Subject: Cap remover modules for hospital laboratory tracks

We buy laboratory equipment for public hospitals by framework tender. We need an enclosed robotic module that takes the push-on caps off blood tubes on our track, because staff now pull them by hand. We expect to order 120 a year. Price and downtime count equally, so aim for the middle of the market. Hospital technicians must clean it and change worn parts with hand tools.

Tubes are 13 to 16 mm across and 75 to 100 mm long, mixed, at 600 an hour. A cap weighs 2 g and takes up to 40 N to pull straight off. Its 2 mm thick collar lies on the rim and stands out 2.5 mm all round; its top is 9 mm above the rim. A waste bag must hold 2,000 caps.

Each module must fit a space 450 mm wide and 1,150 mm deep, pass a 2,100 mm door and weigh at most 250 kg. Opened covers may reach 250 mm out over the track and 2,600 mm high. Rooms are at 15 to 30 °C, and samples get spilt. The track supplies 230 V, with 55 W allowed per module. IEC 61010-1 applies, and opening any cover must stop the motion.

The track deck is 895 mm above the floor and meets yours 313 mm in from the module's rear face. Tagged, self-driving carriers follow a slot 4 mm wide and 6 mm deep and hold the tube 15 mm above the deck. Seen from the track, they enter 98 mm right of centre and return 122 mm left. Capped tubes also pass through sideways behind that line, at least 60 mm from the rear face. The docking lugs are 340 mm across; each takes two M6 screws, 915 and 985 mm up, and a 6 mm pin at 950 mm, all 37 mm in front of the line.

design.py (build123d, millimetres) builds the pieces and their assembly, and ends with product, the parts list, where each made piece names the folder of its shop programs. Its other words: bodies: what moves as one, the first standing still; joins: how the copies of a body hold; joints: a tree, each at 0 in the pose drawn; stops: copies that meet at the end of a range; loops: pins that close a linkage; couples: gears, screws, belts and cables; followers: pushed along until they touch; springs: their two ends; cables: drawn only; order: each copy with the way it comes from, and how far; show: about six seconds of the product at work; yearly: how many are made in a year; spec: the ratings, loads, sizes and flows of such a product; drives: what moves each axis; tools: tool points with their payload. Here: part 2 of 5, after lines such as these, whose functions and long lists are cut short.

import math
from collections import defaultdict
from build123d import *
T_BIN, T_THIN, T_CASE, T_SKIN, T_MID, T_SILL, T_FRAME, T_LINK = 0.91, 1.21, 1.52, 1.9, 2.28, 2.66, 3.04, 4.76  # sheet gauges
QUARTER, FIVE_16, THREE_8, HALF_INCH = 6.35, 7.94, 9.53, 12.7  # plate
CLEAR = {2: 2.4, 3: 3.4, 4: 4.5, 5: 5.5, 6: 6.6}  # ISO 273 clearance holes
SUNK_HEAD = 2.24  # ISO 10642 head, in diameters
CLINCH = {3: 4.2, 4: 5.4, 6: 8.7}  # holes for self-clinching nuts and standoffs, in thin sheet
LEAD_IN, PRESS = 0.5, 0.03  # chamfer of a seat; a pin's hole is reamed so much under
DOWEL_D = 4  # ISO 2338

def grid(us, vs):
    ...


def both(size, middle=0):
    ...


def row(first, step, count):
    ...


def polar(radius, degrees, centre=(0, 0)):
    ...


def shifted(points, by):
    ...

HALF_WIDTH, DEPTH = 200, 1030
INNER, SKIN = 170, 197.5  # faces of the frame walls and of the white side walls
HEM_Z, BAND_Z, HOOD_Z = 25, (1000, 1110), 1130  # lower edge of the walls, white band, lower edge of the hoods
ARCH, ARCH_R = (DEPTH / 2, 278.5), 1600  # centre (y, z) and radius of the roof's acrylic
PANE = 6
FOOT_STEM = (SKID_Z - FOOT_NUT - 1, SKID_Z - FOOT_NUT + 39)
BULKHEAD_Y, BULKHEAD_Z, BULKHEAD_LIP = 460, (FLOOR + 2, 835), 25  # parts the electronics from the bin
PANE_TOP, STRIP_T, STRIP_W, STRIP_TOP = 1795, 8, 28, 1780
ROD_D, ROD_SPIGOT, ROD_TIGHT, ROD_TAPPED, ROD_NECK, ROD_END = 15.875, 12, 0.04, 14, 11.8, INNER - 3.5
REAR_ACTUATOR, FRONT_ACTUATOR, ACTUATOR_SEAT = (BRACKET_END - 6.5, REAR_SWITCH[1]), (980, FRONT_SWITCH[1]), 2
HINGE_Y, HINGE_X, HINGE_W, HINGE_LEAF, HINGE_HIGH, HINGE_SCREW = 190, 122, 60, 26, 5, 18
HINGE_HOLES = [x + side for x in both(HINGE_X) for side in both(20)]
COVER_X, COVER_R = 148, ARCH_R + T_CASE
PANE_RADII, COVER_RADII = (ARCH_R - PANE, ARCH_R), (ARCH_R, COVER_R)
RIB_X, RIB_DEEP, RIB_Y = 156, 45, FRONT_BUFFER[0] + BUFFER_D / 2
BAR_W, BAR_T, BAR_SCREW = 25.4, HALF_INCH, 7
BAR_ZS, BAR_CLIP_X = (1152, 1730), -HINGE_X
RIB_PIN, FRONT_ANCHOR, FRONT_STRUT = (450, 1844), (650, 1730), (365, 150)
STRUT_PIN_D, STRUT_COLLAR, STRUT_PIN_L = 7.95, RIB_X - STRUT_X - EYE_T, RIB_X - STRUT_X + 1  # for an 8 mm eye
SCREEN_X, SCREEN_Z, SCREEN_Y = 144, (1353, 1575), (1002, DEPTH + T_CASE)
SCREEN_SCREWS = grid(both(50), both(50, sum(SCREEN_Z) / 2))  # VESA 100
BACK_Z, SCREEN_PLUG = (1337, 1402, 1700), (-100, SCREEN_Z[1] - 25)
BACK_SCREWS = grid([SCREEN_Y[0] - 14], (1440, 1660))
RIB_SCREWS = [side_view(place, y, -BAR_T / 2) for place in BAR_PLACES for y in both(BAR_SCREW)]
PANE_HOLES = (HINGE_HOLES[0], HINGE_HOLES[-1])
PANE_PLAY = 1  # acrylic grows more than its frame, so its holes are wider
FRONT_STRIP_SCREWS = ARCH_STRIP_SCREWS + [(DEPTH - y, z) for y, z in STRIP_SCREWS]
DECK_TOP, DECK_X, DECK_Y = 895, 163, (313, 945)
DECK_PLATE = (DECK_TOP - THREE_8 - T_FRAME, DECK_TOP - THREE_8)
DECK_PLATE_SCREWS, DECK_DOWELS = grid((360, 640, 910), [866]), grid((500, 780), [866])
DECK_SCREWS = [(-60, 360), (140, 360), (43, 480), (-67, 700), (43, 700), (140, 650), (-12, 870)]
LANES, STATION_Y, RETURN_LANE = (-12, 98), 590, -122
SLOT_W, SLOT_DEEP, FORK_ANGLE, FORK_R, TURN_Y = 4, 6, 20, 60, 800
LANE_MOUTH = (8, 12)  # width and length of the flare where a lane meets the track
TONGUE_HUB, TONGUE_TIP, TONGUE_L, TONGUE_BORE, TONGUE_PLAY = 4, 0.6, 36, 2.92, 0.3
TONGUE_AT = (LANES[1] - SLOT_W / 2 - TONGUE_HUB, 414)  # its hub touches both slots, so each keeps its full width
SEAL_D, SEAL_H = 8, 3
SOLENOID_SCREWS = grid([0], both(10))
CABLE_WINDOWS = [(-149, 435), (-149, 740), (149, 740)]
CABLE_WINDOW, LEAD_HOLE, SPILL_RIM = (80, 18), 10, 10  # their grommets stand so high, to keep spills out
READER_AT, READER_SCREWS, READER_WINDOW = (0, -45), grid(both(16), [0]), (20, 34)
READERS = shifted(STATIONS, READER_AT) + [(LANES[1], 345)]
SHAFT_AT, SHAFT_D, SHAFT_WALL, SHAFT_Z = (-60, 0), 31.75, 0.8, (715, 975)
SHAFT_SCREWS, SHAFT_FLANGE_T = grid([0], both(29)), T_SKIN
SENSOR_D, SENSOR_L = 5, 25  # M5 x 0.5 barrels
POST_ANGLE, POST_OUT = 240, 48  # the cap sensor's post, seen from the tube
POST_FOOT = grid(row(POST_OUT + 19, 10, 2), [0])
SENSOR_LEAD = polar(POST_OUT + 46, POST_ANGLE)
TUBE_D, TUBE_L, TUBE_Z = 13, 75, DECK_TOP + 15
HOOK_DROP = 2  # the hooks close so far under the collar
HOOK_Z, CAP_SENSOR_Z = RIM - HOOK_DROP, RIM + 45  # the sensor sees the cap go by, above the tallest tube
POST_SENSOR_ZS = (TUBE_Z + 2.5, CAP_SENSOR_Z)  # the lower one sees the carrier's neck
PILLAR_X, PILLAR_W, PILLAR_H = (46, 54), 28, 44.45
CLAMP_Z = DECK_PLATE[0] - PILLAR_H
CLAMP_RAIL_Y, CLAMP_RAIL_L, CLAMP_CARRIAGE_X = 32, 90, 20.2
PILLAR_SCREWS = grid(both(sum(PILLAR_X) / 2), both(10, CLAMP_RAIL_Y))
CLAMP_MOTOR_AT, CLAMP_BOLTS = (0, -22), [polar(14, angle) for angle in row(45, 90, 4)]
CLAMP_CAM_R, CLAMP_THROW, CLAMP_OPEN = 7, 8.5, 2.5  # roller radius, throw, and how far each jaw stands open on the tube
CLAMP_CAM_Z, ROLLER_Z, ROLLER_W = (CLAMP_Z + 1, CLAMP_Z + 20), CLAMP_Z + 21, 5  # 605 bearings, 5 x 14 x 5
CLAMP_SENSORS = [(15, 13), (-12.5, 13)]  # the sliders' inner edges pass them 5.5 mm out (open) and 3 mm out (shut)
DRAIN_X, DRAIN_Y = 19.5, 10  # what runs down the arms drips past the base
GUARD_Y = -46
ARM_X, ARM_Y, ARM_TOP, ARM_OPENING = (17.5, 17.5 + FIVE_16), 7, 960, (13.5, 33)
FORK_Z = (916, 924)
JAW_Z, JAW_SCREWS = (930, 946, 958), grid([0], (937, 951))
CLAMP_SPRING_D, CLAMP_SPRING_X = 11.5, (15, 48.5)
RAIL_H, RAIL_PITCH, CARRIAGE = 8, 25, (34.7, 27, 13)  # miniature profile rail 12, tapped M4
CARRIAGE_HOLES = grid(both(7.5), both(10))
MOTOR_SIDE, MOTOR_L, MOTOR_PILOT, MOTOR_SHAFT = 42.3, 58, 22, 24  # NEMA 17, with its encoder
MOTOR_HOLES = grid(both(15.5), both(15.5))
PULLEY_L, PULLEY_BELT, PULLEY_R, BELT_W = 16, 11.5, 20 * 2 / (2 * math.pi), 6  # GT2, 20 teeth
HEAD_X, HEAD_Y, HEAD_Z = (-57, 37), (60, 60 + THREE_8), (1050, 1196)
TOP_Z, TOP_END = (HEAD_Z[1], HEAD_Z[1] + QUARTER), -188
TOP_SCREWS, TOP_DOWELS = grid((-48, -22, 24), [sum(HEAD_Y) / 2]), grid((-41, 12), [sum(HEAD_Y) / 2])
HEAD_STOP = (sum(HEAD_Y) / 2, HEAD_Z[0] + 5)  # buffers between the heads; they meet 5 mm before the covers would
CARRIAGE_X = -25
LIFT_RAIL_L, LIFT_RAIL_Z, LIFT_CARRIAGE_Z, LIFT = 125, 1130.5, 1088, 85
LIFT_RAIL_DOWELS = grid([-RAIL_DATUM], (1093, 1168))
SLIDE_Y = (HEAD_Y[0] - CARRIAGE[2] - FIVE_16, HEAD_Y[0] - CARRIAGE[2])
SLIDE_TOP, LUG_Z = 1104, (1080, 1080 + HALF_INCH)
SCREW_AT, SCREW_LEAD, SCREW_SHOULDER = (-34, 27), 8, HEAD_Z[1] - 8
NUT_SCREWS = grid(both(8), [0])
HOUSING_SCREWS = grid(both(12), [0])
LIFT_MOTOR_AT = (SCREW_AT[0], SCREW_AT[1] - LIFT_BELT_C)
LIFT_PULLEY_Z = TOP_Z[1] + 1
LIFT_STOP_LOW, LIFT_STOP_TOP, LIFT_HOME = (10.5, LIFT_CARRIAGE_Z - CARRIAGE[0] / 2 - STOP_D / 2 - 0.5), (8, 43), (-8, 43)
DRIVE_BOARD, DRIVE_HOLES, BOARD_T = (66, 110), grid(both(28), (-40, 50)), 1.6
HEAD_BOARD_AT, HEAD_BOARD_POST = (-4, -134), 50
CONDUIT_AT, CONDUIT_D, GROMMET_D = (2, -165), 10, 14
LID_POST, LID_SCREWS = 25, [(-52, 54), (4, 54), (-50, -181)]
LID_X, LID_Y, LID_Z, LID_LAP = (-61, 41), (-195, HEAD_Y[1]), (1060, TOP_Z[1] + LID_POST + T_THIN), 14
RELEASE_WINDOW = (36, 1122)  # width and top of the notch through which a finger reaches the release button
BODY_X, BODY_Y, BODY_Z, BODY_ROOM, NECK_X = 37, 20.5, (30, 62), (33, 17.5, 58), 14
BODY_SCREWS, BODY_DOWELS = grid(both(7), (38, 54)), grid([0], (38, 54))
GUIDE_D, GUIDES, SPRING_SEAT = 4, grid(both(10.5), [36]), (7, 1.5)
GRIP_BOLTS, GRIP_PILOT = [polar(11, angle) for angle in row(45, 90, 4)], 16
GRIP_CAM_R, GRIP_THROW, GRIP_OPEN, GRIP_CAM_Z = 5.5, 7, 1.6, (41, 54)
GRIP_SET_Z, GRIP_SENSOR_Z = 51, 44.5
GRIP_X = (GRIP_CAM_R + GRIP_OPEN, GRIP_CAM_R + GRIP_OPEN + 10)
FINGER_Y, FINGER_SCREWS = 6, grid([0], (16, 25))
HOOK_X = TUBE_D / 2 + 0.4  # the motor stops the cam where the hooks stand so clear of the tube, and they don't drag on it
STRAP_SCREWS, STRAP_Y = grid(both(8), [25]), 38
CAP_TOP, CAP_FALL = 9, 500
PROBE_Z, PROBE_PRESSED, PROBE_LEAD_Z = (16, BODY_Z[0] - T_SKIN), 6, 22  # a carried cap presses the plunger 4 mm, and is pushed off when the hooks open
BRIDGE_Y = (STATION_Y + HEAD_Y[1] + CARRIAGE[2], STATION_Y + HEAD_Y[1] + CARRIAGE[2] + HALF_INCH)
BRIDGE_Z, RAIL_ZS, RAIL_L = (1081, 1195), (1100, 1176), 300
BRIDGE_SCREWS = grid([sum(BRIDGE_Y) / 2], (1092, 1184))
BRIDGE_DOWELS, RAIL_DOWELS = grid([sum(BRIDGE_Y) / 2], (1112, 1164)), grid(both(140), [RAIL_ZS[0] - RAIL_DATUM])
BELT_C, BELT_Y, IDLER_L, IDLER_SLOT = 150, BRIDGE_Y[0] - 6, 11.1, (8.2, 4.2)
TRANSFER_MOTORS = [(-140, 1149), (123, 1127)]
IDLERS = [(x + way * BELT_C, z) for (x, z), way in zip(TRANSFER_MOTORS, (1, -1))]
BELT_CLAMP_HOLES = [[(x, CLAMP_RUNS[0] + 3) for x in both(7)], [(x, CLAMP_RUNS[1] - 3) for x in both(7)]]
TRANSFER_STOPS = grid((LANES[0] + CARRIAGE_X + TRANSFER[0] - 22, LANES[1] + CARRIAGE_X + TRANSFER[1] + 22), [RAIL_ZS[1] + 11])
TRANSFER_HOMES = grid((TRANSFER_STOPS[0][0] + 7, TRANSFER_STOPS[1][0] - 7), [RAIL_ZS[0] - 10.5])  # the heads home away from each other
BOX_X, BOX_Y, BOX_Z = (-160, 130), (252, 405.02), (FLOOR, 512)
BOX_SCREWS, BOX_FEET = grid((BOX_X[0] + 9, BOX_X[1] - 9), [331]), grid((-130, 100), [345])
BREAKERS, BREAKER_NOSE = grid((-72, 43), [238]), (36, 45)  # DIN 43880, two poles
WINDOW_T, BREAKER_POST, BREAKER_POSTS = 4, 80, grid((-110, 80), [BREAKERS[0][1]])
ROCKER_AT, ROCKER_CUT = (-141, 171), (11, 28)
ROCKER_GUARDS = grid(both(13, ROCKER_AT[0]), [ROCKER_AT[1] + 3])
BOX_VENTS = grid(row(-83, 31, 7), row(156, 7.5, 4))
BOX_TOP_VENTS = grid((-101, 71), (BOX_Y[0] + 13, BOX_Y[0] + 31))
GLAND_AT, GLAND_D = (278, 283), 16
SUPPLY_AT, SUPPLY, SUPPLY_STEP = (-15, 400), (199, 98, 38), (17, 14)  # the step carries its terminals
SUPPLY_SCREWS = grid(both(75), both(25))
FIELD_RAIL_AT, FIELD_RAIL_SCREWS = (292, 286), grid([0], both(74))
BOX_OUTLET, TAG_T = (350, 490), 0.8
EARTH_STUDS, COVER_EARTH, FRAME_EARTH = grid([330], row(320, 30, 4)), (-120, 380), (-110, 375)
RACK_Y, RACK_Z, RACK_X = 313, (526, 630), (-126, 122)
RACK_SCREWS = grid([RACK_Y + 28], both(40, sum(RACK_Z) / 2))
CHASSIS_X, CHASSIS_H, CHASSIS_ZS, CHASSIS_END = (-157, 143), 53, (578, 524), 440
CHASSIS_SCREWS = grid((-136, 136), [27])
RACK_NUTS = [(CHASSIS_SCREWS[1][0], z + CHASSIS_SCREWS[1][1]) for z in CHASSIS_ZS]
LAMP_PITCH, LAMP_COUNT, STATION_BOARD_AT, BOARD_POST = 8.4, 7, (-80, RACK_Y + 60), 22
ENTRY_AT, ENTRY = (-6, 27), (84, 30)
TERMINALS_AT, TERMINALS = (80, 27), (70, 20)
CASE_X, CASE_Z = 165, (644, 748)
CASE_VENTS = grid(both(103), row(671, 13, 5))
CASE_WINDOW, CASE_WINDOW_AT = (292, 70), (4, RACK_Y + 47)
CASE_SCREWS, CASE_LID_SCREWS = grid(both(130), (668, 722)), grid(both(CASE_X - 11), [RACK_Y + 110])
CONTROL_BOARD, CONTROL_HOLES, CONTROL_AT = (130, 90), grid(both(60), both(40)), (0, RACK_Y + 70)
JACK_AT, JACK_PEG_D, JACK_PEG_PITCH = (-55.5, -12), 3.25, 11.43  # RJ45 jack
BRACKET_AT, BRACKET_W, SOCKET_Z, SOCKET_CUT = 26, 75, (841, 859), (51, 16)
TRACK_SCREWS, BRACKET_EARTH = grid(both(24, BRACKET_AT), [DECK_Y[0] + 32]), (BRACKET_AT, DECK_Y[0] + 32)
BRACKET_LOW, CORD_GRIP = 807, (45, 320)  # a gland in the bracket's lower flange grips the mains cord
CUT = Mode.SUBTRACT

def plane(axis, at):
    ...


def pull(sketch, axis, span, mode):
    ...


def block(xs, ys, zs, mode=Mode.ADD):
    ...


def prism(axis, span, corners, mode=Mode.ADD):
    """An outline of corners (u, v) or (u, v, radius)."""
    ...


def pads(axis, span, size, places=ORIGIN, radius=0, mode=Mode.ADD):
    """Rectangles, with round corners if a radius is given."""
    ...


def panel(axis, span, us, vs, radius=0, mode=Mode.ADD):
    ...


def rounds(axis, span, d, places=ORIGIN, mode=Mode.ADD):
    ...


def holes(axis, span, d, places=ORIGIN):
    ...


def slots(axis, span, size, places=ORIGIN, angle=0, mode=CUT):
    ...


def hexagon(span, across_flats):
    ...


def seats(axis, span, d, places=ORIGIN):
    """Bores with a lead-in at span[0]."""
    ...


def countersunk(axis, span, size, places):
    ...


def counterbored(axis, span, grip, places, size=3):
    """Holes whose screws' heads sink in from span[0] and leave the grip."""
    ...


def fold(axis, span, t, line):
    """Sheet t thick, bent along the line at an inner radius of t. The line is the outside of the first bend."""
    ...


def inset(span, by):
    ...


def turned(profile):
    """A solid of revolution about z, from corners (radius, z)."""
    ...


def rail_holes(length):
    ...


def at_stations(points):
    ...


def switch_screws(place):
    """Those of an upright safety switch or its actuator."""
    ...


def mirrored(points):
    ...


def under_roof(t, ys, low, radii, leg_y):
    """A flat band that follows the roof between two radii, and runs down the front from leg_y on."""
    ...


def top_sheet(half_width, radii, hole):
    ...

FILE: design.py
def make_top_cover():
    with BuildPart() as cover:
        top_sheet(COVER_X, COVER_RADII, CLEAR[4])
    return cover.part


def make_front_pane():
    through = (DEPTH, DEPTH - PANE)
    with BuildPart() as pane:
        panel("Y", through, both(HALF_WIDTH), (HOOD_Z, PANE_TOP - 8.5), 2)
        panel("Y", through, both(SCREEN_X + 1), inset(SCREEN_Z, -1), 3, CUT)
        holes("Y", through, CLEAR[4] + PANE_PLAY, grid(PANE_HOLES, BAR_ZS))
    return pane.part


def make_front_cover():
    with BuildPart() as cover:
        panel("Y", (DEPTH, DEPTH + T_CASE), both(COVER_X), (SCREEN_Z[1] + 2, PANE_TOP - 2), 1)
        holes("Y", (DEPTH, DEPTH + T_CASE), CLEAR[4], grid(PANE_HOLES, BAR_ZS[1:]))
    return cover.part


def make_hood_rib():
    across, outer = (0, T_LINK), ARCH_R - PANE
    with BuildPart() as rib:
        under_roof(T_LINK, (HINGE_Y + 5, DEPTH - PANE), HOOD_Z + 5, (outer - RIB_DEEP, outer), RIB_Y)
        fillet(rib.edges().filter_by(Axis.X).sort_by_distance((0, RIB_Y, ARCH[1] + outer - 110))[0], 40)
        holes("X", across, CLEAR[4], RIB_SCREWS)
        holes("X", across, CLEAR[5], [RIB_PIN])
        holes("X", across, 4, BACK_SCREWS)
        holes("X", across, 3, switch_screws(FRONT_ACTUATOR) + FRONT_STRIP_SCREWS)
    return rib.part


def make_strut_pin():
    """Its collar spreads the gas spring's moment over the rib; it is tapped through."""
    r = STRUT_PIN_D / 2
    with BuildPart() as pin:
        turned([(2.5, 0), (ROD_D / 2, 0), (ROD_D / 2, STRUT_COLLAR), (r, STRUT_COLLAR), (r, STRUT_PIN_L - LEAD_IN), (r - LEAD_IN, STRUT_PIN_L), (2.5, STRUT_PIN_L)])
    return pin.part


def make_hood_bar():
    with BuildPart() as bar:
        block(both(RIB_X), both(BAR_W / 2), (-BAR_T, 0))
        holes("Z", (-BAR_T, 0), 4, grid(HINGE_HOLES, [0]))
        holes("Z", (-BAR_T, 0), 3, [(BAR_CLIP_X, 0)])  # saddle for the screen's cable
        for side in (-1, 1):
            holes("X", (side * RIB_X, side * (RIB_X - 12)), 4, grid(both(BAR_SCREW), [-BAR_T / 2]))
    return bar.part


def make_screen_back():
    y, through = SCREEN_Y[0], (SCREEN_Y[0] - T_CASE, SCREEN_Y[0])
    with BuildPart() as back:
        fold("Z", BACK_Z[1:], T_CASE, [(-RIB_X, y - 23), (-RIB_X, y), (RIB_X, y), (RIB_X, y - 23)])
        panel("Y", through, both(SCREEN_X), (BACK_Z[0], BACK_Z[1] + 10), 4)
        holes("X", both(RIB_X), CLEAR[4], BACK_SCREWS)
        holes("Y", through, CLEAR[4], SCREEN_SCREWS)
        holes("Y", through, 24, [SCREEN_PLUG])
    return back.part


def make_hood_catch():
    z, wide, bar = BAR_ZS[0], HINGE_HOLES[2] + 8, DEPTH - PANE - BAR_T
    with BuildPart() as catch:
        half = [(15, BAND_Z[1] + 3, 2), (15, z - 12, 3), (wide, z - 12, 2), (wide, z + 12, 2)]
        prism("Y", (bar - T_FRAME, bar), half + [(-x, z, r) for x, z, r in half[::-1]])
        holes("Y", (bar - T_FRAME, bar), CLEAR[4], grid(HINGE_HOLES[1:3], [z]))
    return catch.part


# ================================================================ electronics cases
def make_power_case():
    (left, right), (front, back), (low, high), bend = BOX_X, BOX_Y, BOX_Z, 2 * T_CASE
    lip, rear = front + T_CASE, (back - T_CASE, back)
    with BuildPart() as case:
        fold("Z", (low + bend, high - bend), T_CASE, [(left, lip + bend), (left, back), (right, back), (right, lip + bend)])
        for x, way in ((left, 1), (right, -1)):
            fold("Z", (ROCKER_AT[1] + 24, high - bend), T_CASE, [(x, lip + 20), (x, lip), (x + way * 16, lip)])
            panel("X", (x, x + way * T_CASE), (lip, lip + bend + 1), (ROCKER_AT[1] + 22, ROCKER_AT[1] + 24), mode=CUT)  # bend relief
        fold("X", inset(BOX_X, bend), T_CASE, [(back, low + 20), (back, low), (front + 15, low)])
        holes("Y", (lip, lip + T_CASE), CLINCH[3], BOX_SCREWS)
        holes("Y", rear, CLEAR[5], BREAKER_POSTS)
        holes("Y", rear, CLEAR[3], shifted(SUPPLY_SCREWS, SUPPLY_AT))
        holes("Z", (low, low + T_CASE), CLEAR[5], BOX_FEET)
        holes("Z", (low, low + T_CASE), CLEAR[4], [FRAME_EARTH])
        holes("X", (left, left + T_CASE), GLAND_D + 0.2, [GLAND_AT])
        holes("X", (left, left + T_CASE), CLEAR[4], EARTH_STUDS)
        holes("X", (right - T_CASE, right), CLINCH[3], shifted(FIELD_RAIL_SCREWS, FIELD_RAIL_AT))
        holes("X", (right - T_CASE, right), GROMMET_D, [BOX_OUTLET])
    return case.part


def make_power_cover():
    (front, back), (low, high) = BOX_Y, BOX_Z
    face = (front, front + T_CASE)
    with BuildPart() as cover:
        fold("X", BOX_X, T_CASE, [(front + 14, low), (front, low), (front, high), (back, high)])
        pads("Y", face, [size + 1 for size in BREAKER_NOSE], BREAKERS, 0.5, CUT)
        pads("Y", face, ROCKER_CUT, [ROCKER_AT], mode=CUT)
        holes("Y", face, CLINCH[3], ROCKER_GUARDS)
        slots("Y", face, (27, 3.5), BOX_VENTS)
        slots("Z", (high - T_CASE, high), (98, 7), BOX_TOP_VENTS)
        holes("Y", face, CLEAR[3], BOX_SCREWS)
        holes("Z", (high - T_CASE, high), CLEAR[4], [COVER_EARTH])
    return cover.part


def make_breaker_window():
    with BuildPart() as window:
        pads("Y", (-WINDOW_T, 0), (49, 82), [(0, -5)], 2)
        pads("Y", (-WINDOW_T, 0), [size + 1 for size in BREAKER_NOSE], radius=1, mode=CUT)
        slots("Y", (-WINDOW_T, 0), (30, 7), [(0, -35)])  # takes the circuit's tag
    return window.part


def make_rack_angle():
    y = RACK_Y + T_CASE
    with BuildPart() as angle:
        fold("Z", RACK_Z, T_SKIN, [(INNER, y + 38), (INNER, y), (-RACK_X[0], y)])
        holes("X", (INNER - T_SKIN, INNER), CLEAR[3], RACK_SCREWS)
        holes("Y", (y, y + T_SKIN), CLINCH[4], RACK_NUTS)
    return angle.part


def make_station_chassis():
    bend, face, (left, right) = 2 * T_CASE, (RACK_Y, RACK_Y + T_CASE), inset(RACK_X, 2)
    with BuildPart() as chassis:
        panel("Y", face, CHASSIS_X, (bend, CHASSIS_H))
        fold("X", (left + bend, right - bend), T_CASE, [(RACK_Y, 20), (RACK_Y, 0), (CHASSIS_END, 0), (CHASSIS_END, 40)])
        fold("Y", (RACK_Y + 2 * bend, CHASSIS_END - bend), T_CASE, [(left, 40), (left, 0), (right, 0), (right, 40)])
        holes("Y", face, CLEAR[4], CHASSIS_SCREWS)
        holes("Y", face, 4.2, grid(row(STATION_BOARD_AT[0] - LAMP_PITCH * (LAMP_COUNT - 1) / 2, LAMP_PITCH, LAMP_COUNT), [BOARD_POST + BOARD_T + 2]))
        slots("Y", face, ENTRY, [ENTRY_AT])
        pads("Y", face, TERMINALS, [TERMINALS_AT], mode=CUT)
        holes("Z", (0, T_CASE), CLINCH[3], shifted(DRIVE_HOLES, STATION_BOARD_AT))
    return chassis.part


def make_controller_case():
    bend, low, high, back = 2 * T_CASE, CASE_Z[0], CASE_Z[1] - T_CASE, BULKHEAD_Y
    with BuildPart() as case:
        fold("Y", (RACK_Y + bend + 1, back - bend), T_CASE, [(20 - CASE_X, high), (-CASE_X, high), (-CASE_X, low), (CASE_X, low), (CASE_X, high), (CASE_X - 20, high)])
        fold("X", both(CASE_X - bend), T_CASE, [(back - 20, low), (back, low), (back, high - 10)])
        holes("Y", (back - T_CASE, back), CLINCH[3], CASE_SCREWS)
        holes("Z", (high - T_CASE, high), CLINCH[3], CASE_LID_SCREWS)
        holes("Z", (low, low + T_CASE), CLINCH[3], shifted(CONTROL_HOLES, CONTROL_AT))
    return case.part


def make_controller_cover():
    top = (CASE_Z[1] - T_CASE, CASE_Z[1])
    with BuildPart() as cover:
        fold("X", both(CASE_X), T_CASE, [(RACK_Y, CASE_Z[0]), (RACK_Y, CASE_Z[1]), (BULKHEAD_Y - 1, CASE_Z[1])])
        slots("Y", (RACK_Y, RACK_Y + T_CASE), (98, 6.5), CASE_VENTS)
        slots("Z", top, CASE_WINDOW, [CASE_WINDOW_AT])
        holes("Z", top, CLEAR[3], CASE_LID_SCREWS)
    return cover.part


def make_track_bracket():
    y, top = DECK_Y[0] - 13, DECK_PLATE[0]
    face = (y, y + T_CASE)
    with BuildPart() as bracket:
        fold("X", both(BRACKET_W / 2, BRACKET_AT), T_CASE, [(y + 54, top), (y, top), (y, BRACKET_LOW), (y + 36, BRACKET_LOW)])
        pads("Y", face, SOCKET_CUT, [(BRACKET_AT, sum(SOCKET_Z) / 2)], mode=CUT)
        slots("Y", face, (9, 4.5), [(BRACKET_AT, 869)], 90)
        holes("Z", (top - T_CASE, top), CLEAR[3], TRACK_SCREWS)
        holes("Z", (top - T_CASE, top), CLEAR[4], [BRACKET_EARTH])
        holes("Z", (BRACKET_LOW, BRACKET_LOW + T_CASE), GLAND_D + 0.2, [CORD_GRIP])
    return bracket.part


def make_drive_board():
    with BuildPart() as board:
        pads("Z", (0, BOARD_T), DRIVE_BOARD)
        holes("Z", (0, BOARD_T), 3.2, DRIVE_HOLES)
    return board.part


def make_control_board():
    with BuildPart() as board:
        pads("Z", (0, BOARD_T), CONTROL_BOARD)
        holes("Z", (0, BOARD_T), 3.2, CONTROL_HOLES)
        holes("Z", (0, BOARD_T), JACK_PEG_D, grid([JACK_AT[0]], both(JACK_PEG_PITCH / 2, JACK_AT[1])))
    return board.part


# ================================================================ deck and holding stations
POST_PLACE = Rot(0, 0, POST_ANGLE)
POST_HOLES = [polar(x, POST_ANGLE) for x, _ in POST_FOOT]
UNDER_DECK_SCREWS = [place for reader in READERS for place in shifted(READER_SCREWS, reader)] + shifted(SOLENOID_SCREWS, TONGUE_AT)


def deck_openings(span):
    """What passes through both the deck and the plate under it."""
    holes("Z", span, SHAFT_D + 0.75, at_stations([SHAFT_AT]))
    holes("Z", span, LEAD_HOLE, at_stations([SENSOR_LEAD]))
    pads("Z", span, (ARM_OPENING[1] - ARM_OPENING[0], 2 * ARM_Y + 5), at_stations(mirrored([(sum(ARM_OPENING) / 2, 0)])), 3.5, CUT)
    panel("Z", span, (LANES[0] + ARM_OPENING[0] + 5, LANES[1] + SHAFT_AT[0]), both(ARM_Y + 2.5, STATION_Y), mode=CUT)  # one opening runs into the second shaft's
    slots("Z", span, CABLE_WINDOW, CABLE_WINDOWS, 90)


def make_deck_plate():
    low, top = DECK_PLATE_SCREWS[0][1] - 12, DECK_PLATE[1]
    down = DECK_PLATE[::-1]
    with BuildPart() as plate:
        fold("Y", DECK_Y, T_FRAME, [(-INNER, low), (-INNER, top), (INNER, top), (INNER, low)])
        deck_openings(DECK_PLATE)
        holes("X", both(INNER), 5, DECK_PLATE_SCREWS)
        holes("X", both(INNER), DOWEL_D - PRESS, DECK_DOWELS)
        holes("Z", DECK_PLATE, 4, [BRACKET_EARTH])
        holes("Z", DECK_PLATE, 3, DECK_SCREWS + TRACK_SCREWS + at_stations(shifted(SHAFT_SCREWS, SHAFT_AT)))
        holes("Z", DECK_PLATE, SEAL_D - 2, [TONGUE_AT])
        pads("Z", DECK_PLATE, READER_WINDOW, READERS, 3, CUT)  # the readers look through here
        countersunk("Z", down, 3, at_stations(PILLAR_SCREWS) + UNDER_DECK_SCREWS)
    return plate.part


def by_tongue(left, ahead=0):
    """A place seen from the tongue's pivot, across and along the branch."""
    return polar(ahead, 90 + FORK_ANGLE, polar(left, 180 + FORK_ANGLE, TONGUE_AT))


FORK_END = by_tongue(TONGUE_HUB + SLOT_W / 2)
FORK_Y = FORK_END[1] - (LANES[1] - FORK_END[0]) / math.tan(math.radians(FORK_ANGLE))


def lane_paths():
    """The main loop, and the branch that leaves it for the first station and joins it again."""
    first, second = LANES
    swerve = math.degrees(math.acos((1 + math.cos(math.radians(FORK_ANGLE)) - (FORK_END[0] - first) / FORK_R) / 2))
    wide, tight = (second - RETURN_LANE) / 2, (first - RETURN_LANE) / 2
    with BuildLine() as loop:
        Line((second, DECK_Y[0] - 5), (second, TURN_Y))
        CenterArc((second - wide, TURN_Y), wide, 0, 180)
        Line((RETURN_LANE, TURN_Y), (RETURN_LANE, DECK_Y[0] - 5))
    with BuildLine() as branch:
        fork = Line((second, FORK_Y), FORK_END)
        away = JernArc(FORK_END, fork % 1, FORK_R, swerve - FORK_ANGLE)
        back = JernArc(away @ 1, away % 1, FORK_R, -swerve)
        Line(back @ 1, (first, TURN_Y - 20))
        CenterArc((first - tight, TURN_Y - 20), tight, 0, 180)
    return loop.wire(), branch.wire()


def tongue_pocket(span):
    """The thrown tip hides in the lane's right wall, which then runs back at 3 degrees; the nose behind the hub is set back from both slots."""
    (x, y), (left, right), wall = TONGUE_AT, both(SLOT_W / 2, LANES[1]), TONGUE_HUB + SLOT_W + TONGUE_PLAY
    tip, run_out, nose = y - TONGUE_L, y + 18, TONGUE_HUB - 2 * TONGUE_PLAY
    prism("Z", span, [(x + 1.4, tip - 1.1, 1.7), (right + 3, tip, 1.7), (right, run_out), (left, run_out), (x + nose, y),
                      by_tongue(nose), by_tongue(TONGUE_HUB + 1.2, 10), by_tongue(wall, 10), by_tongue(wall, -22)], CUT)
    holes("Z", span, 2 * (TONGUE_HUB + TONGUE_PLAY), [TONGUE_AT])


def make_deck():
    through, slot = (DECK_TOP, DECK_PLATE[1]), (DECK_TOP - SLOT_DEEP, DECK_TOP)
    with BuildPart() as deck:
        prism("Z", through, [(-DECK_X, DECK_Y[0]), (DECK_X, DECK_Y[0]), (DECK_X, DECK_Y[1], 60), (-DECK_X, DECK_Y[1], 60)])
        for path in lane_paths():  # the carriers' pins run in these
            with BuildSketch(plane("Z", slot[0])) as lane:
                SlotArc(path, SLOT_W)
            pull(lane, "Z", slot, CUT)
        for x in (LANES[1], RETURN_LANE):
            mouth, throat = both(LANE_MOUTH[0] / 2, x), both(SLOT_W / 2, x)
            prism("Z", slot, grid(mouth, DECK_Y[:1]) + grid(throat[::-1], [DECK_Y[0] + LANE_MOUTH[1]]), CUT)
        tongue_pocket(slot)
        deck_openings(through)
        holes("Z", through, SEAL_D, [TONGUE_AT])
        holes("Z", through, CLEAR[3], at_stations(shifted(SHAFT_SCREWS, SHAFT_AT)) + TRACK_SCREWS)
        holes("Z", through, 3, at_stations(POST_HOLES))
        countersunk("Z", through, 3, DECK_SCREWS)
    return deck.part


def make_switch_tongue():
    span, tip = (DECK_TOP - SLOT_DEEP + 0.5, DECK_TOP), (0, -TONGUE_L)
    taper = math.degrees(math.asin((TONGUE_HUB - TONGUE_TIP) / TONGUE_L))
    with BuildPart() as tongue:
        with BuildSketch(plane("Z", span[0])) as outline:
            with BuildLine():
                hub = CenterArc((0, 0), TONGUE_HUB, -taper, 180 + 2 * taper)
                point_ = CenterArc(tip, TONGUE_TIP, 180 + taper, 180 - 2 * taper)
                Line(hub @ 1, point_ @ 0)
                Line(point_ @ 1, hub @ 0)
            make_face()
        pull(outline, "Z", span, Mode.ADD)
        holes("Z", span, TONGUE_BORE)  # tight on the knurl of the solenoid's 3 mm shaft
    return tongue.part


def make_waste_shaft():
    with BuildPart() as shaft:
        rounds("Z", SHAFT_Z, SHAFT_D)
        holes("Z", SHAFT_Z, SHAFT_D - 2 * SHAFT_WALL)
    return shaft.part


def make_shaft_flange():
    span = (DECK_TOP, DECK_TOP + SHAFT_FLANGE_T)
    with BuildPart() as flange:
        slots("Z", span, (78, 36), angle=90, mode=Mode.ADD)
        holes("Z", span, SHAFT_D + 0.1)
        holes("Z", span, CLEAR[3], SHAFT_SCREWS)
    return flange.part


def make_sensor_post():
    with BuildPart() as post:
        fold("Y", both(8), T_LINK, [(POST_OUT, CAP_SENSOR_Z + 8), (POST_OUT, DECK_TOP), (POST_OUT + 37, DECK_TOP)])
        holes("Z", (DECK_TOP, DECK_TOP + T_LINK), CLEAR[3], POST_FOOT)
        holes("X", (POST_OUT, POST_OUT + T_LINK), SENSOR_D, grid([0], POST_SENSOR_ZS))
    return post.part


SLIDER_Z = (CLAMP_Z + CARRIAGE[2], CLAMP_Z + CARRIAGE[2] + 17)
SLIDER_MID = sum(SLIDER_Z) / 2
ARM_SCREWS = grid([sum(ARM_X) / 2], both(4.5, SLIDER_MID))
DRIP_SCREWS = grid(both(20), [CLAMP_Z - QUARTER / 2])


def make_clamp_base():
    span, ys = (CLAMP_Z - QUARTER, CLAMP_Z), both(PILLAR_W / 2, CLAMP_RAIL_Y)
    with BuildPart() as base:
        half = [(33, GUARD_Y, 3), (33, -DRAIN_Y, 1), (DRAIN_X, -DRAIN_Y, 3.5), (DRAIN_X, DRAIN_Y, 3.5), (33, DRAIN_Y, 1), (33, ys[0], 3.5),
                (PILLAR_X[1], ys[0], 1), (PILLAR_X[1], ys[1], 1)]
        prism("Z", span, half + [(-x, y, r) for x, y, r in half[::-1]])
        seats("Z", span, MOTOR_PILOT + 0.1, [CLAMP_MOTOR_AT])
        holes("Z", span, CLEAR[3], PILLAR_SCREWS)
        holes("Z", span, CLEAR[4], grid(rail_holes(CLAMP_RAIL_L), [CLAMP_RAIL_Y]))
        countersunk("Z", span[::-1], 3, shifted(CLAMP_BOLTS, CLAMP_MOTOR_AT))
        holes("Z", span, SENSOR_D, CLAMP_SENSORS)
        holes("Y", (GUARD_Y, GUARD_Y + 9), 3, DRIP_SCREWS)
    return base.part


def make_clamp_pillar():
    with BuildPart() as pillar:
        block(PILLAR_X, both(PILLAR_W / 2, CLAMP_RAIL_Y), (CLAMP_Z, DECK_PLATE[0]))
        seats("X", (PILLAR_X[0], CLAMP_SPRING_X[1]), CLAMP_SPRING_D + 1, [(CLAMP_RAIL_Y, SLIDER_MID)])
        for z, way in ((CLAMP_Z, 1), (DECK_PLATE[0], -1)):
            holes("Z", (z, z + way * 9), 3, PILLAR_SCREWS[2:])
        holes("Z", (DECK_PLATE[0], DECK_PLATE[0] - 2.5), CLEAR[3], [(sum(PILLAR_X) / 2, SHAFT_SCREWS[1][1])])  # clears the tip of a waste shaft's screw
    return pillar.part

def make_clamp_slider():
    """The same piece, turned over, serves the other jaw."""
    inner, outer, end = CLAMP_CAM_R + CLAMP_OPEN, 32, CLAMP_RAIL_Y + 14
    with BuildPart() as slider:
        prism("Z", SLIDER_Z, [(inner, -34, 1), (ARM_X[0], -34, 1), (ARM_X[0], ARM_Y), (ARM_X[1], ARM_Y), (outer, ARM_Y + 10), (outer, end, 1), (inner, end, 1)])
        holes("Z", SLIDER_Z, 5.5, [(ARM_X[0] + 0.5, ARM_Y - 1.8)])  # relief for the arm's corner
        holes("Z", SLIDER_Z, CLEAR[3], shifted(CARRIAGE_HOLES, (CLAMP_CARRIAGE_X, CLAMP_RAIL_Y)))
        seats("X", (outer, CLAMP_SPRING_X[0]), CLAMP_SPRING_D + 1, [(CLAMP_RAIL_Y, SLIDER_MID)])
        holes("Y", (ARM_Y - 1, ARM_Y + 11), 4, ARM_SCREWS)
    return slider.part


def cam(nose, throw, span, bore, screw_z, screw):
    """Two noses on y. The bore slips on the motor's shaft; the set screw goes in through one nose, clear of the sliders."""
    slots("Z", span, (2 * (nose + throw), 2 * nose), angle=90, mode=Mode.ADD)
    seats("Z", span, bore + PRESS)
    holes("Y", (0, -nose - throw), screw, [(0, screw_z)])


def make_clamp_cam():
    """A roller stands on each nose, and only the rollers touch the sliders."""
    rollers = grid([0], both(CLAMP_THROW))
    with BuildPart() as part:
        cam(CLAMP_CAM_R - 0.5, CLAMP_THROW, CLAMP_CAM_Z, 8, CLAMP_Z + 7, 4)
        rounds("Z", (CLAMP_CAM_Z[1], ROLLER_Z), 7.5, rollers)  # seats for the inner rings
        holes("Z", (ROLLER_Z, ROLLER_Z - 9.5), 5, rollers)
    return part.part


def make_drip_guard():
    face, top = GUARD_Y - T_THIN, SLIDER_Z[1] + 3
    with BuildPart() as guard:
        fold("X", both(31), T_THIN, [(face, CLAMP_Z - QUARTER - 3), (face, top), (-ARM_Y - 1, top)])  # reaches under the edge of the arms' openings
        holes("Y", (face, GUARD_Y), CLEAR[3], DRIP_SCREWS)
    return guard.part


def make_jaw_arm():
    (low, high), wide = FORK_Z, 18
    with BuildPart() as arm:
        half = [(ARM_Y, SLIDER_Z[0]), (ARM_Y, low, 3.5), (wide, low), (wide, high), (ARM_Y, high, 3.5), (ARM_Y, ARM_TOP - 3), (ARM_Y - 3, ARM_TOP)]
        prism("X", ARM_X, half + [(-y, *rest) for y, *rest in half[::-1]])
        pads("X", (8, ARM_X[0]), (6.5, high - low), mirrored([(wide - 3.25, (low + high) / 2)]))  # the fork keeps the carrier within 2 mm, and the jaws' notches centre the tube
        countersunk("X", ARM_X[::-1], 3, JAW_SCREWS)
        holes("Y", both(ARM_Y), CLEAR[4], ARM_SCREWS)
    return arm.part


def jaw_insert(mode):
    panel("X", (ARM_X[0] - T_LINK, ARM_X[0]), both(5), inset(JAW_Z[::2], 2), 1, mode)


def make_jaw_insert():
    with BuildPart() as insert:
        jaw_insert(Mode.ADD)
        holes("X", (0, ARM_X[0]), 3, JAW_SCREWS)
    return insert.part


def make_jaw():
    root, wide, back = TUBE_D / math.sqrt(2), ARM_Y + 2.2, ARM_X[0]
    tip = root - 6
    with BuildPart() as jaw:
        prism("Z", JAW_Z[1:], [(back, -wide), (tip, -wide), (tip, -6), (root, 0, 2), (tip, 6), (tip, wide), (back, wide)])  # a 90 degree notch
        block((back - 7, back), both(wide), JAW_Z[:2])
        pads("X", (back, back + 2), (2, JAW_Z[2] - JAW_Z[0]), mirrored([(wide - 1, sum(JAW_Z[::2]) / 2)]))  # ribs that push on to the arm
        jaw_insert(CUT)
    return jaw.part


def coil(d, wire, length):
    with BuildPart() as spring:
        rounds("Z", (0, length), d)
        holes("Z", (0, length), d - 2 * wire)
    return spring.part


CLAMP_SPRING = {"outer": CLAMP_SPRING_D, "wire": 1.4, "active_coils": 12, "free_length": 52, "fitted_length": CLAMP_SPRING_X[1] - CLAMP_SPRING_X[0]}
GRIP_SPRING = {"outer": 6.5, "wire": 0.6, "active_coils": 10, "free_length": 27.5, "fitted_length": BODY_ROOM[0] - GRIP_X[1] + SPRING_SEAT[1]}


def make_clamp_spring():
    return coil(CLAMP_SPRING["outer"], CLAMP_SPRING["wire"], CLAMP_SPRING["fitted_length"])


def make_grip_spring():
    return coil(GRIP_SPRING["outer"], GRIP_SPRING["wire"], GRIP_SPRING["fitted_length"])


# ================================================================ bridge and heads
RAIL_SCREWS = grid(rail_holes(RAIL_L), RAIL_ZS)
TRANSFER_BOLTS = [place for motor in TRANSFER_MOTORS for place in shifted(MOTOR_HOLES, motor)]
HEAD_BOLTS = [place for z in RAIL_ZS for place in shifted(CARRIAGE_HOLES, (CARRIAGE_X, z))]
LIFT_RAIL_SCREWS = grid([0], [LIFT_RAIL_Z + z for z in rail_holes(LIFT_RAIL_L)])
SLIDE_BOLTS = [(x, LIFT_CARRIAGE_Z + z) for z, x in CARRIAGE_HOLES]
LEAD_WAY = (24, -50)  # the leads of the lift pass the top plate here


def make_bridge():
    with BuildPart() as bridge:
        panel("Y", BRIDGE_Y, both(INNER), BRIDGE_Z)
        seats("Y", BRIDGE_Y[::-1], MOTOR_PILOT + 0.1, TRANSFER_MOTORS)
        counterbored("Y", BRIDGE_Y, 8.2, TRANSFER_BOLTS)
        holes("Y", BRIDGE_Y, CLEAR[4], RAIL_SCREWS)
        slots("Y", BRIDGE_Y, IDLER_SLOT, IDLERS)  # the idlers slide to tighten the belts
        holes("Y", BRIDGE_Y, 3, TRANSFER_STOPS)
        seats("Y", BRIDGE_Y, DOWEL_D - PRESS, RAIL_DOWELS)
        holes("Y", BRIDGE_Y, SENSOR_D, TRANSFER_HOMES)
        for side in (-1, 1):
            holes("X", (side * INNER, side * (INNER - 13)), 5, BRIDGE_SCREWS)
            seats("X", (side * INNER, side * (INNER - 10)), DOWEL_D - PRESS, BRIDGE_DOWELS)
    return bridge.part


def make_head_plate():
    with BuildPart() as plate:
        panel("Y", HEAD_Y, HEAD_X, HEAD_Z)
        counterbored("Y", HEAD_Y, 5, HEAD_BOLTS + shifted(sum(BELT_CLAMP_HOLES, []), (CARRIAGE_X, 0)))
        counterbored("Y", HEAD_Y[::-1], 5, LIFT_RAIL_SCREWS, 4)
        holes("Y", HEAD_Y, 3, [LIFT_STOP_LOW])
        seats("Y", HEAD_Y, DOWEL_D - PRESS, LIFT_RAIL_DOWELS)
        holes("Z", (HEAD_Z[1], HEAD_Z[1] - 13), 4, TOP_SCREWS)
        seats("Z", (HEAD_Z[1], HEAD_Z[1] - 6), DOWEL_D - PRESS, TOP_DOWELS)
        for x, way in zip(HEAD_X, (1, -1)):
            holes("X", (x, x + way * 9), 3, [HEAD_STOP])
    return plate.part


def make_top_plate():
    with BuildPart() as plate:
        panel("Z", TOP_Z, HEAD_X, (TOP_END, HEAD_Y[1]), 3)
        seats("Z", (TOP_Z[0], TOP_Z[0] + 2), 16, [SCREW_AT])  # upper 625 bearing, which centres the housing
        holes("Z", TOP_Z, 13, [SCREW_AT])
        slots("Z", TOP_Z, (MOTOR_PILOT + 2.2, MOTOR_PILOT + 0.2), [LIFT_MOTOR_AT], 90)  # the motor slides to tighten the belt
        slots("Z", TOP_Z, (5.6, 3.6), shifted(MOTOR_HOLES, LIFT_MOTOR_AT), 90)
        holes("Z", TOP_Z, CLEAR[3], shifted(HOUSING_SCREWS, SCREW_AT))
        holes("Z", TOP_Z, CLEAR[4], TOP_SCREWS)
        seats("Z", TOP_Z, DOWEL_D + PRESS, TOP_DOWELS)
        holes("Z", TOP_Z, 3, shifted(DRIVE_HOLES, HEAD_BOARD_AT) + LID_SCREWS + [LIFT_STOP_TOP])
        holes("Z", TOP_Z, SENSOR_D, [LIFT_HOME])
        holes("Z", TOP_Z, GROMMET_D, [CONDUIT_AT, LEAD_WAY])
    return plate.part


def make_bearing_housing():
    span = (SCREW_SHOULDER - 2.5, HEAD_Z[1])
    with BuildPart() as housing:
        pads("Z", span, (32, 22), radius=3)
        seats("Z", (span[1], SCREW_SHOULDER), 16)  # 625 bearings, 5 x 16 x 5
        holes("Z", span, 13)
        holes("Z", span, 3, HOUSING_SCREWS)
    return housing.part


SPACER_D, SPACER_BORE, SPACER_L = 7.938, 5.1, LIFT_PULLEY_Z - SCREW_SHOULDER - 10


def make_pulley_spacer():
    with BuildPart() as spacer:
        rounds("Z", (0, SPACER_L), SPACER_D)
        holes("Z", (0, SPACER_L), SPACER_BORE)
    return spacer.part


def make_lift_slide():
    low, lug = HOOK_Z + BODY_Z[0], both(12, SCREW_AT[0])
    with BuildPart() as slide:
        prism("Y", SLIDE_Y, [(-NECK_X, low), (NECK_X, low), (NECK_X, SLIDE_TOP), (-NECK_X - 6, SLIDE_TOP), (lug[1], LUG_Z[1], 5), (lug[0], LUG_Z[1]),
                             (lug[0], LUG_Z[0]), (lug[1], LUG_Z[0], 5), (-NECK_X, LUG_Z[0] - 20, 5)])
        block((lug[0], lug[1] - 0.5), (SCREW_AT[1] - 10, SLIDE_Y[0]), LUG_Z)
        counterbored("Y", SLIDE_Y, 5, SLIDE_BOLTS)
        holes("Y", SLIDE_Y, CLEAR[4], shifted(BODY_SCREWS, (0, HOOK_Z)))
        holes("Y", SLIDE_Y, DOWEL_D + PRESS, shifted(BODY_DOWELS, (0, HOOK_Z)))
        seats("Z", LUG_Z[::-1], 10.4, [SCREW_AT])
        holes("Z", LUG_Z, CLEAR[3], shifted(NUT_SCREWS, SCREW_AT))
    return slide.part


def make_head_cover():
    (left, right), (rear, front), (low, top), bend = LID_X, LID_Y, LID_Z, 2 * T_THIN
    with BuildPart() as cover:
        fold("X", inset(LID_X, bend), T_THIN, [(rear, low), (rear, top), (front, top)])
        fold("Y", (rear + LID_LAP + 1, front), T_THIN, [(left, top - LID_LAP), (left, top), (right, top), (right, top - LID_LAP)])
        fold("Z", (low, top - bend), T_THIN, [(left, rear + LID_LAP), (left, rear), (right, rear), (right, rear + LID_LAP)])
        holes("Z", (top - T_THIN, top), CLEAR[3], LID_SCREWS)
        holes("Z", (top - T_THIN, top), GROMMET_D, [CONDUIT_AT])
    return cover.part


def make_cover_side():
    with BuildPart() as side:
        panel("X", (0, T_THIN), (LID_Y[0] + 3, LID_Y[1]), (LID_Z[0], LID_Z[1] - 3), 1)
        panel("X", (0, T_THIN), both(RELEASE_WINDOW[0] / 2), (LID_Z[0] - 20, RELEASE_WINDOW[1]), 12, CUT)
    return side.part


# ================================================================ gripper
RELEASE_AT = [(0, GUIDES[0][1])]


def make_gripper_body():
    x, y, neck = BODY_X, BODY_Y, SLIDE_Y[0]
    with BuildPart() as body:
        half = [(x, -y, 3), (x, y, 3), (NECK_X, y, 5), (NECK_X, neck)]
        prism("Z", BODY_Z, half + [(-u, *rest) for u, *rest in half[::-1]])
        pads("Z", (BODY_Z[0], BODY_ROOM[2]), (2 * BODY_ROOM[0], 2 * BODY_ROOM[1]), radius=3.5, mode=CUT)
        seats("Z", BODY_Z[::-1], GRIP_PILOT + 0.1)
        holes("Z", (BODY_ROOM[2], BODY_Z[1]), CLEAR[3], GRIP_BOLTS)
        holes("Z", (BODY_Z[0], BODY_Z[0] + 9), 3, STRAP_SCREWS)
        seats("X", (-x, 0), GUIDE_D + PRESS, GUIDES)  # the guide shafts slip in here and screw into the far wall
        holes("X", (x, 0), 3, GUIDES)
        holes("X", (-x, 0), 4.5, RELEASE_AT)
        holes("Y", (-y, 0), SENSOR_D, [(0, GRIP_SENSOR_Z)])
        holes("Y", (-y, 0), 4.5, [(4.5, GRIP_SET_Z)])  # the key reaches the cam's set screw here
        holes("Y", (neck, neck - 9), 4, BODY_SCREWS)
        seats("Y", (neck, neck - 6), DOWEL_D - PRESS, BODY_DOWELS)
    return body.part


def gripper_slider(release):
    wide, low = BODY_ROOM[1] - 1, BODY_Z[0] + 1
    half = [(FINGER_Y, 12), (FINGER_Y, low, 2), (wide, low), (wide, GRIP_SET_Z - 2)]
    with BuildPart() as slider:
        prism("X", GRIP_X, half + [(-y, *rest) for y, *rest in half[::-1]])
        holes("X", GRIP_X, GUIDE_D + 0.1, GUIDES)  # acetal runs dry on the shafts and on the cam
        holes("X", (GRIP_X[1], GRIP_X[1] - SPRING_SEAT[1]), SPRING_SEAT[0], GUIDES)
        holes("X", GRIP_X, 2, FINGER_SCREWS)
        holes("X", GRIP_X, release, RELEASE_AT)
    return slider.part


def make_pushed_slider():
    return gripper_slider(3)  # the release pin screws into it


def make_plain_slider():
    return gripper_slider(4.5)


def make_gripper_cam():
    with BuildPart() as part:
        cam(GRIP_CAM_R, GRIP_THROW, GRIP_CAM_Z[::-1], 6, GRIP_SET_Z, 3)
    return part.part


def make_finger():
    outer, notch = GRIP_X[1] + T_CASE, 8.5
    with BuildPart() as finger:
        fold("Y", both(FINGER_Y), T_CASE, [(outer, BODY_Z[0] - 1), (outer, -T_CASE), (HOOK_X - 1.5, -T_CASE)])
        holes("Z", (-T_CASE, 0), 2 * notch, [(HOOK_X - notch, 0)])  # the hook lies round the tube, under the cap's collar
        holes("X", (GRIP_X[1], outer), CLEAR[2], FINGER_SCREWS)
    return finger.part


RELEASE_D, RELEASE_L = 4, GRIP_X[0] + BODY_X + 7
RELEASE_TIP, RELIEF_D, RELIEF_W = 6, 2.2, 2  # M3 at both ends
RELEASE_THREADS = [(-RELIEF_W, -RELEASE_TIP), (RELEASE_L + RELIEF_W, RELEASE_L + RELEASE_TIP)]


def make_release_pin():
    root = RELIEF_D / 2
    end = [(0, -RELEASE_TIP), (root, -RELEASE_TIP), (1.5, 1.5 - root - RELEASE_TIP), (1.5, -RELIEF_W), (root, -RELIEF_W), (root, 0), (RELEASE_D / 2, 0)]
    with BuildPart() as pin:
        turned(end + [(r, RELEASE_L - z) for r, z in end[::-1]])
    return pin.part


def make_sensor_strap():
    top = BODY_Z[0]
    through = (top - T_SKIN, top)
    with BuildPart() as strap:
        fold("X", both(NECK_X - 1), T_SKIN, [(FINGER_Y + 1.5, top), (STRAP_Y, top), (STRAP_Y, -7)])
        panel("Z", through, both(4.8), (-5.5, BODY_Y), 2)
        holes("Z", through, CLEAR[3], STRAP_SCREWS)
        holes("Z", through, CLEAR[5])  # cap probe
        holes("Y", (STRAP_Y - T_SKIN, STRAP_Y), SENSOR_D, [(0, -1)])  # height sensor
    return strap.part


# ================================================================ bought parts
def socket(top, across_flats, depth):
    with BuildSketch(plane("Z", top - depth)) as sketch:
        RegularPolygon(across_flats / 2, 6, major_radius=False)
    pull(sketch, "Z", (0, depth), CUT)


def shank(d, length, top=0):
    return [(0, -length), (0.39 * d, -length), (d / 2, 0.11 * d - length), (d / 2, top)]


def make_cap_screw(d, length):
    head, key = {2: (3.8, 1.5), 3: (5.5, 2.5), 4: (7, 3), 5: (8.5, 4)}[d]
    with BuildPart() as screw:
        turned(shank(d, length) + [(head / 2, 0), (head / 2, 0.9 * d), (head / 2 - 0.1 * d, d), (0, d)])
        socket(d, key, 0.55 * d)
    return screw.part


def make_button_screw(d, length):
    head, key = {3: (5.7, 2), 4: (7.6, 2.5), 5: (9.5, 3), 6: (10.5, 4)}[d]
    with BuildPart() as screw:
        turned(shank(d, length) + [(head / 2, 0), (head / 2, 0.08 * d), (0.45 * head, 0.22 * d), (0.22 * head, 0.55 * d), (0, 0.55 * d)])
        socket(0.55 * d, key * 0.9, 0.33 * d)
    return screw.part


def make_bonding_screw(d, length):
    """Teeth under its flange bite through the paint."""
    with BuildPart() as screw:
        add(make_button_screw(d, length))
        rounds("Z", (0, 0.2 * d), 2.35 * d)
    return screw.part


def make_guide_shaft():
    shoulder, r = BODY_X + BODY_ROOM[0], GUIDE_D / 2 - 0.01
    with BuildPart() as screw:
        turned(shank(3, 2 * BODY_X, -shoulder) + [(r - 0.1, -shoulder), (r, 0.3 - shoulder), (r, 0), (3.5, 0), (3.5, 2.7), (3.2, 3), (0, 3)])
        socket(3, 2, 1.8)
    return screw.part


def make_sunk_screw(d, length):
    head = SUNK_HEAD * d
    with BuildPart() as screw:
        turned(shank(d, length, (d - head) / 2) + [(head / 2, 0), (0, 0)])
        socket(0, {3: 2, 4: 2.5}[d], 0.44 * d)
    return screw.part


def make_set_screw(d, length):
    with BuildPart() as screw:
        turned(shank(d, length) + [(0, 0)])
        socket(0, d / 2, d / 2)
    return screw.part


def make_shoulder_screw(shoulder):
    with BuildPart() as screw:
        turned(shank(5, shoulder + 9.5, -shoulder) + [(2.98, -shoulder), (2.98, 0), (5, 0), (5, 4), (4.5, 4.5), (0, 4.5)])
        socket(4.5, 3, 2.5)
    return screw.part


def make_pivot_screw():
    with BuildPart() as screw:
        turned(shank(5, 35) + [(0, 0)])
        pads("Z", (-1.6, 0), (5, 0.8), mode=CUT)
    return screw.part


def make_knurled_screw():
    with BuildPart() as screw:
        turned(shank(3, 16) + [(3, 0), (3, 5), (6, 5), (6, 7.5), (0, 7.5)])
    return screw.part


def make_nut(d, across_flats, height):
    with BuildPart() as nut:
        hexagon((0, height), across_flats)
        holes("Z", (0, height), d)
    return nut.part


def make_flange_nut():
    with BuildPart() as nut:
        hexagon((0, 4.5), 7)
        rounds("Z", (0, 0.9), 10)
        holes("Z", (0, 4.5), 4)
    return nut.part


def make_lock_nut(d, across_flats, height, top):
    with BuildPart() as nut:
        hexagon((0, height), across_flats)
        turned([(0, height), (0.47 * across_flats, height), (0.4 * across_flats, top), (0, top)])
        holes("Z", (0, top), d)
    return nut.part


def make_clinch_nut(d, outside, height):
    with BuildPart() as nut:
        rounds("Z", (0, height), outside)
        rounds("Z", (-0.9, 0), CLINCH[d])
        holes("Z", (-0.9, height), d)
    return nut.part


def make_weld_nut(d, side, height):
    with BuildPart() as nut:
        pads("Z", (0, height), (side, side))
        holes("Z", (0, height), d)
    return nut.part


def make_steel_post(length):
    with BuildPart() as post:
        hexagon((0, length), 10)
        holes("Z", (0, length), 5)
    return post.part


def make_knob():
    with BuildPart() as knob:
        turned([(1.5, 0), (3.5, 0), (3.5, 4), (5, 5), (5, 8.5), (4.5, 9), (0, 9), (0, 7), (1.5, 7)])
    return knob.part


def make_sleeve(outer, bore, length):
    return coil(outer, (outer - bore) / 2, length)


def make_roller_ring():
    """The outer ring of a 605 bearing with its seals, which lie below its faces."""
    with BuildPart() as ring:
        turned([(4, 0.5), (5.6, 0.5), (5.6, 0), (CLAMP_CAM_R, 0), (CLAMP_CAM_R, ROLLER_W), (5.6, ROLLER_W), (5.6, ROLLER_W - 0.5), (4, ROLLER_W - 0.5)])
    return ring.part


def make_pin(d, length):
    with BuildPart() as pin:
        rounds("Z", (0, length), d)
        chamfer(pin.edges().filter_by(GeomType.CIRCLE), 0.4)
    return pin.part


def make_standoff(length):
    with BuildPart() as post:
        hexagon((0, length), 5.5)
        rounds("Z", (-6, 0), 3)
        holes("Z", (length - 6, length), 3)
    return post.part


def make_buffer(d, height, stud, stud_length):
    with BuildPart() as buffer:
        rounds("Z", (0, height), d)
        fillet(buffer.edges().sort_by(Axis.Z)[-1], 1)
        rounds("Z", (-stud_length, 0), stud)
    return buffer.part


def make_foot():
    high, tip = FOOT_STEM
    with BuildPart() as foot:
        turned([(0, 0), (25, 0), (25, 4), (10, 14), (5, 14), (5, tip), (0, tip)])
        hexagon((high - 7, high), 14)
    return foot.part


def make_rail(length):
    half = [(6, 0), (6, 3.6), (5, 4.6), (5, 5.4), (6, 6.4), (6, RAIL_H)]
    with BuildPart() as rail:
        prism("X", both(length / 2), half + [(-y, z) for y, z in half[::-1]])
        holes("Z", (0, RAIL_H), 4, grid(rail_holes(length), [0]))
    return rail.part


def make_carriage():
    length, width, height = CARRIAGE
    half = [(6.1, 0), (6.1, 3.65), (5.1, 4.65), (5.1, 5.35), (6.1, 6.35), (6.1, RAIL_H + 0.1)]
    with BuildPart() as carriage:
        block(both(10.85), both(width / 2), (3, height))
        block(both(length / 2), both(width / 2 - 0.4), (3, height - 0.5))  # end caps with wipers
        prism("X", both(length / 2), half + [(-y, z) for y, z in half[::-1]], CUT)
        holes("Z", (height - 3.5, height), 3, CARRIAGE_HOLES)
    return carriage.part


def make_stepper():
    with BuildPart() as motor:
        pads("Z", (-40, 0), (MOTOR_SIDE, MOTOR_SIDE))
        chamfer(motor.edges().filter_by(Axis.Z), 4.5)
        pads("Z", (-MOTOR_L, -40), (38, 38), radius=8)  # encoder
        pads("Y", (-MOTOR_SIDE / 2 - 2, -15), (16, 8), [(0, -49)])  # keyed socket
        rounds("Z", (0, 2), MOTOR_PILOT)
        holes("Z", (-30, 2), 5.1)
        holes("Z", (-4.5, 0), 3, MOTOR_HOLES)
    return motor.part


def make_motor_shaft(d, length, flat=0, flat_length=0):
    """The flat faces -y."""
    with BuildPart() as shaft:
        rounds("Z", (-12, length), d)
        chamfer(shaft.edges().sort_by(Axis.Z)[-1], 0.3)
        if flat_length:
            block(both(d), (-d, d / 2 - flat), (length - flat_length, length), CUT)
    return shaft.part


def make_clamp_motor():
    with BuildPart() as motor:
        rounds("Z", (-39.5, 0), 36)
        rounds("Z", (-96.5, -39.5), 35.8)
        rounds("Z", (0, 2.5), MOTOR_PILOT)
        holes("Z", (-12.1, 2.5), 8.1)
        holes("Z", (-7, 0), 3, CLAMP_BOLTS)
    return motor.part


def make_grip_motor():
    with BuildPart() as motor:
        rounds("Z", (-27, 0), 28)
        pads("Z", (-59, -27), (28, 28), radius=3)
        rounds("Z", (0, 2), GRIP_PILOT)
        holes("Z", (-12.1, 2), 6.1)
        holes("Z", (-5, 0), 3, GRIP_BOLTS)
    return motor.part


def make_solenoid():
    with BuildPart() as case:
        rounds("Z", (-22, 0), 28)
        holes("Z", (-12.1, 0), 3.1)
        holes("Z", (-6, 0), 3, SOLENOID_SCREWS)
    return case.part


def toothed(span):
    rounds("Z", span, 2 * PULLEY_R - 0.51)
    with Locations((0, 0, sum(span) / 2)):
        with PolarLocations(PULLEY_R - 0.255, 20):
            Box(1.5, 1.2, span[1] - span[0], mode=CUT)


def make_pulley():
    with BuildPart() as pulley:
        toothed(both(3.5, PULLEY_BELT))
        rounds("Z", (0, 8), 16)
        rounds("Z", (PULLEY_L - 1, PULLEY_L), 16)
        holes("Z", (0, PULLEY_L), 5)
        holes("Y", (-8, 0), 3, [(0, 3.5)])
    return pulley.part


def make_idler_wheel():
    with BuildPart() as wheel:
        toothed(both(3.5, 6))
        for z in (1.7, 9.5):
            rounds("Z", (z, z + 0.8), 16)
        holes("Z", (0, 11), 5.1)
    return wheel.part


def make_idler_sleeve():
    with BuildPart() as sleeve:
        turned([(1.55, 0), (3.5, 0), (3.5, 1.3), (2.5, 1.3), (2.5, 10.7), (3.5, 10.7), (3.5, IDLER_L), (1.55, IDLER_L)])
    return sleeve.part


def make_belt(centres):
    """Drawn without its teeth, along x from the first pulley."""
    with BuildPart() as belt:
        for radius, mode in ((PULLEY_R + 0.376, Mode.ADD), (PULLEY_R - 0.254, CUT)):
            slots("Z", both(BELT_W / 2), (centres + 2 * radius, 2 * radius), [(centres / 2, 0)], mode=mode)
    return belt.part


def make_belt_clamp():
    """Its origin lies on the belt's pitch line; the screws sit outside the loop."""
    with BuildPart() as clamp:
        block(both(10), (0, 11), (-3, 6))
        block(both(10), (3.9, 11), (-0.254, 0.376), CUT)
        holes("Y", (0, 6), 3, grid(both(7), [3]))
    return clamp.part


def make_lead_screw():
    with BuildPart() as screw:
        turned([(0, -112), (3.2, -112), (4, -111.2), (4, 0), (2.5, 0), (2.5, 37.5), (2, 38), (0, 38)])
    return screw.part


def make_lead_nut():
    with BuildPart() as nut:
        rounds("Z", (-10, 0), 10.2)
        rounds("Z", (0, 4), 22)
        holes("Z", (-10, 4), 8.1)
        holes("Z", (0, 4), 3, NUT_SCREWS)
    return nut.part


def make_sensor():
    """A threaded barrel; its face looks along -z."""
    with BuildPart() as sensor:
        rounds("Z", (0, SENSOR_L), SENSOR_D)
    return sensor.part


def make_probe():
    """A case with a stud on top and a lead at its side."""
    (low, seat), r = PROBE_Z, SENSOR_D / 2
    with BuildPart() as probe:
        turned([(1.55, low), (4, low), (4, seat), (r, seat), (r, seat + 5), (0, seat + 5), (0, seat - 0.6), (r, seat - 0.6), (r, low + 1.5), (1.55, low + 1.5)])
        rounds("Y", (-6, -3), 3.5, [(0, PROBE_LEAD_Z)])
    return probe.part


def make_probe_plunger():
    tip, collar = HOOK_DROP + CAP_TOP, PROBE_Z[0] + 1.5 + PROBE_PRESSED
    with BuildPart() as plunger:
        turned([(0, tip), (1.2, tip), (1.5, tip + 0.3), (1.5, collar), (2.45, collar), (2.45, collar + 2), (0, collar + 2)])
    return plunger.part
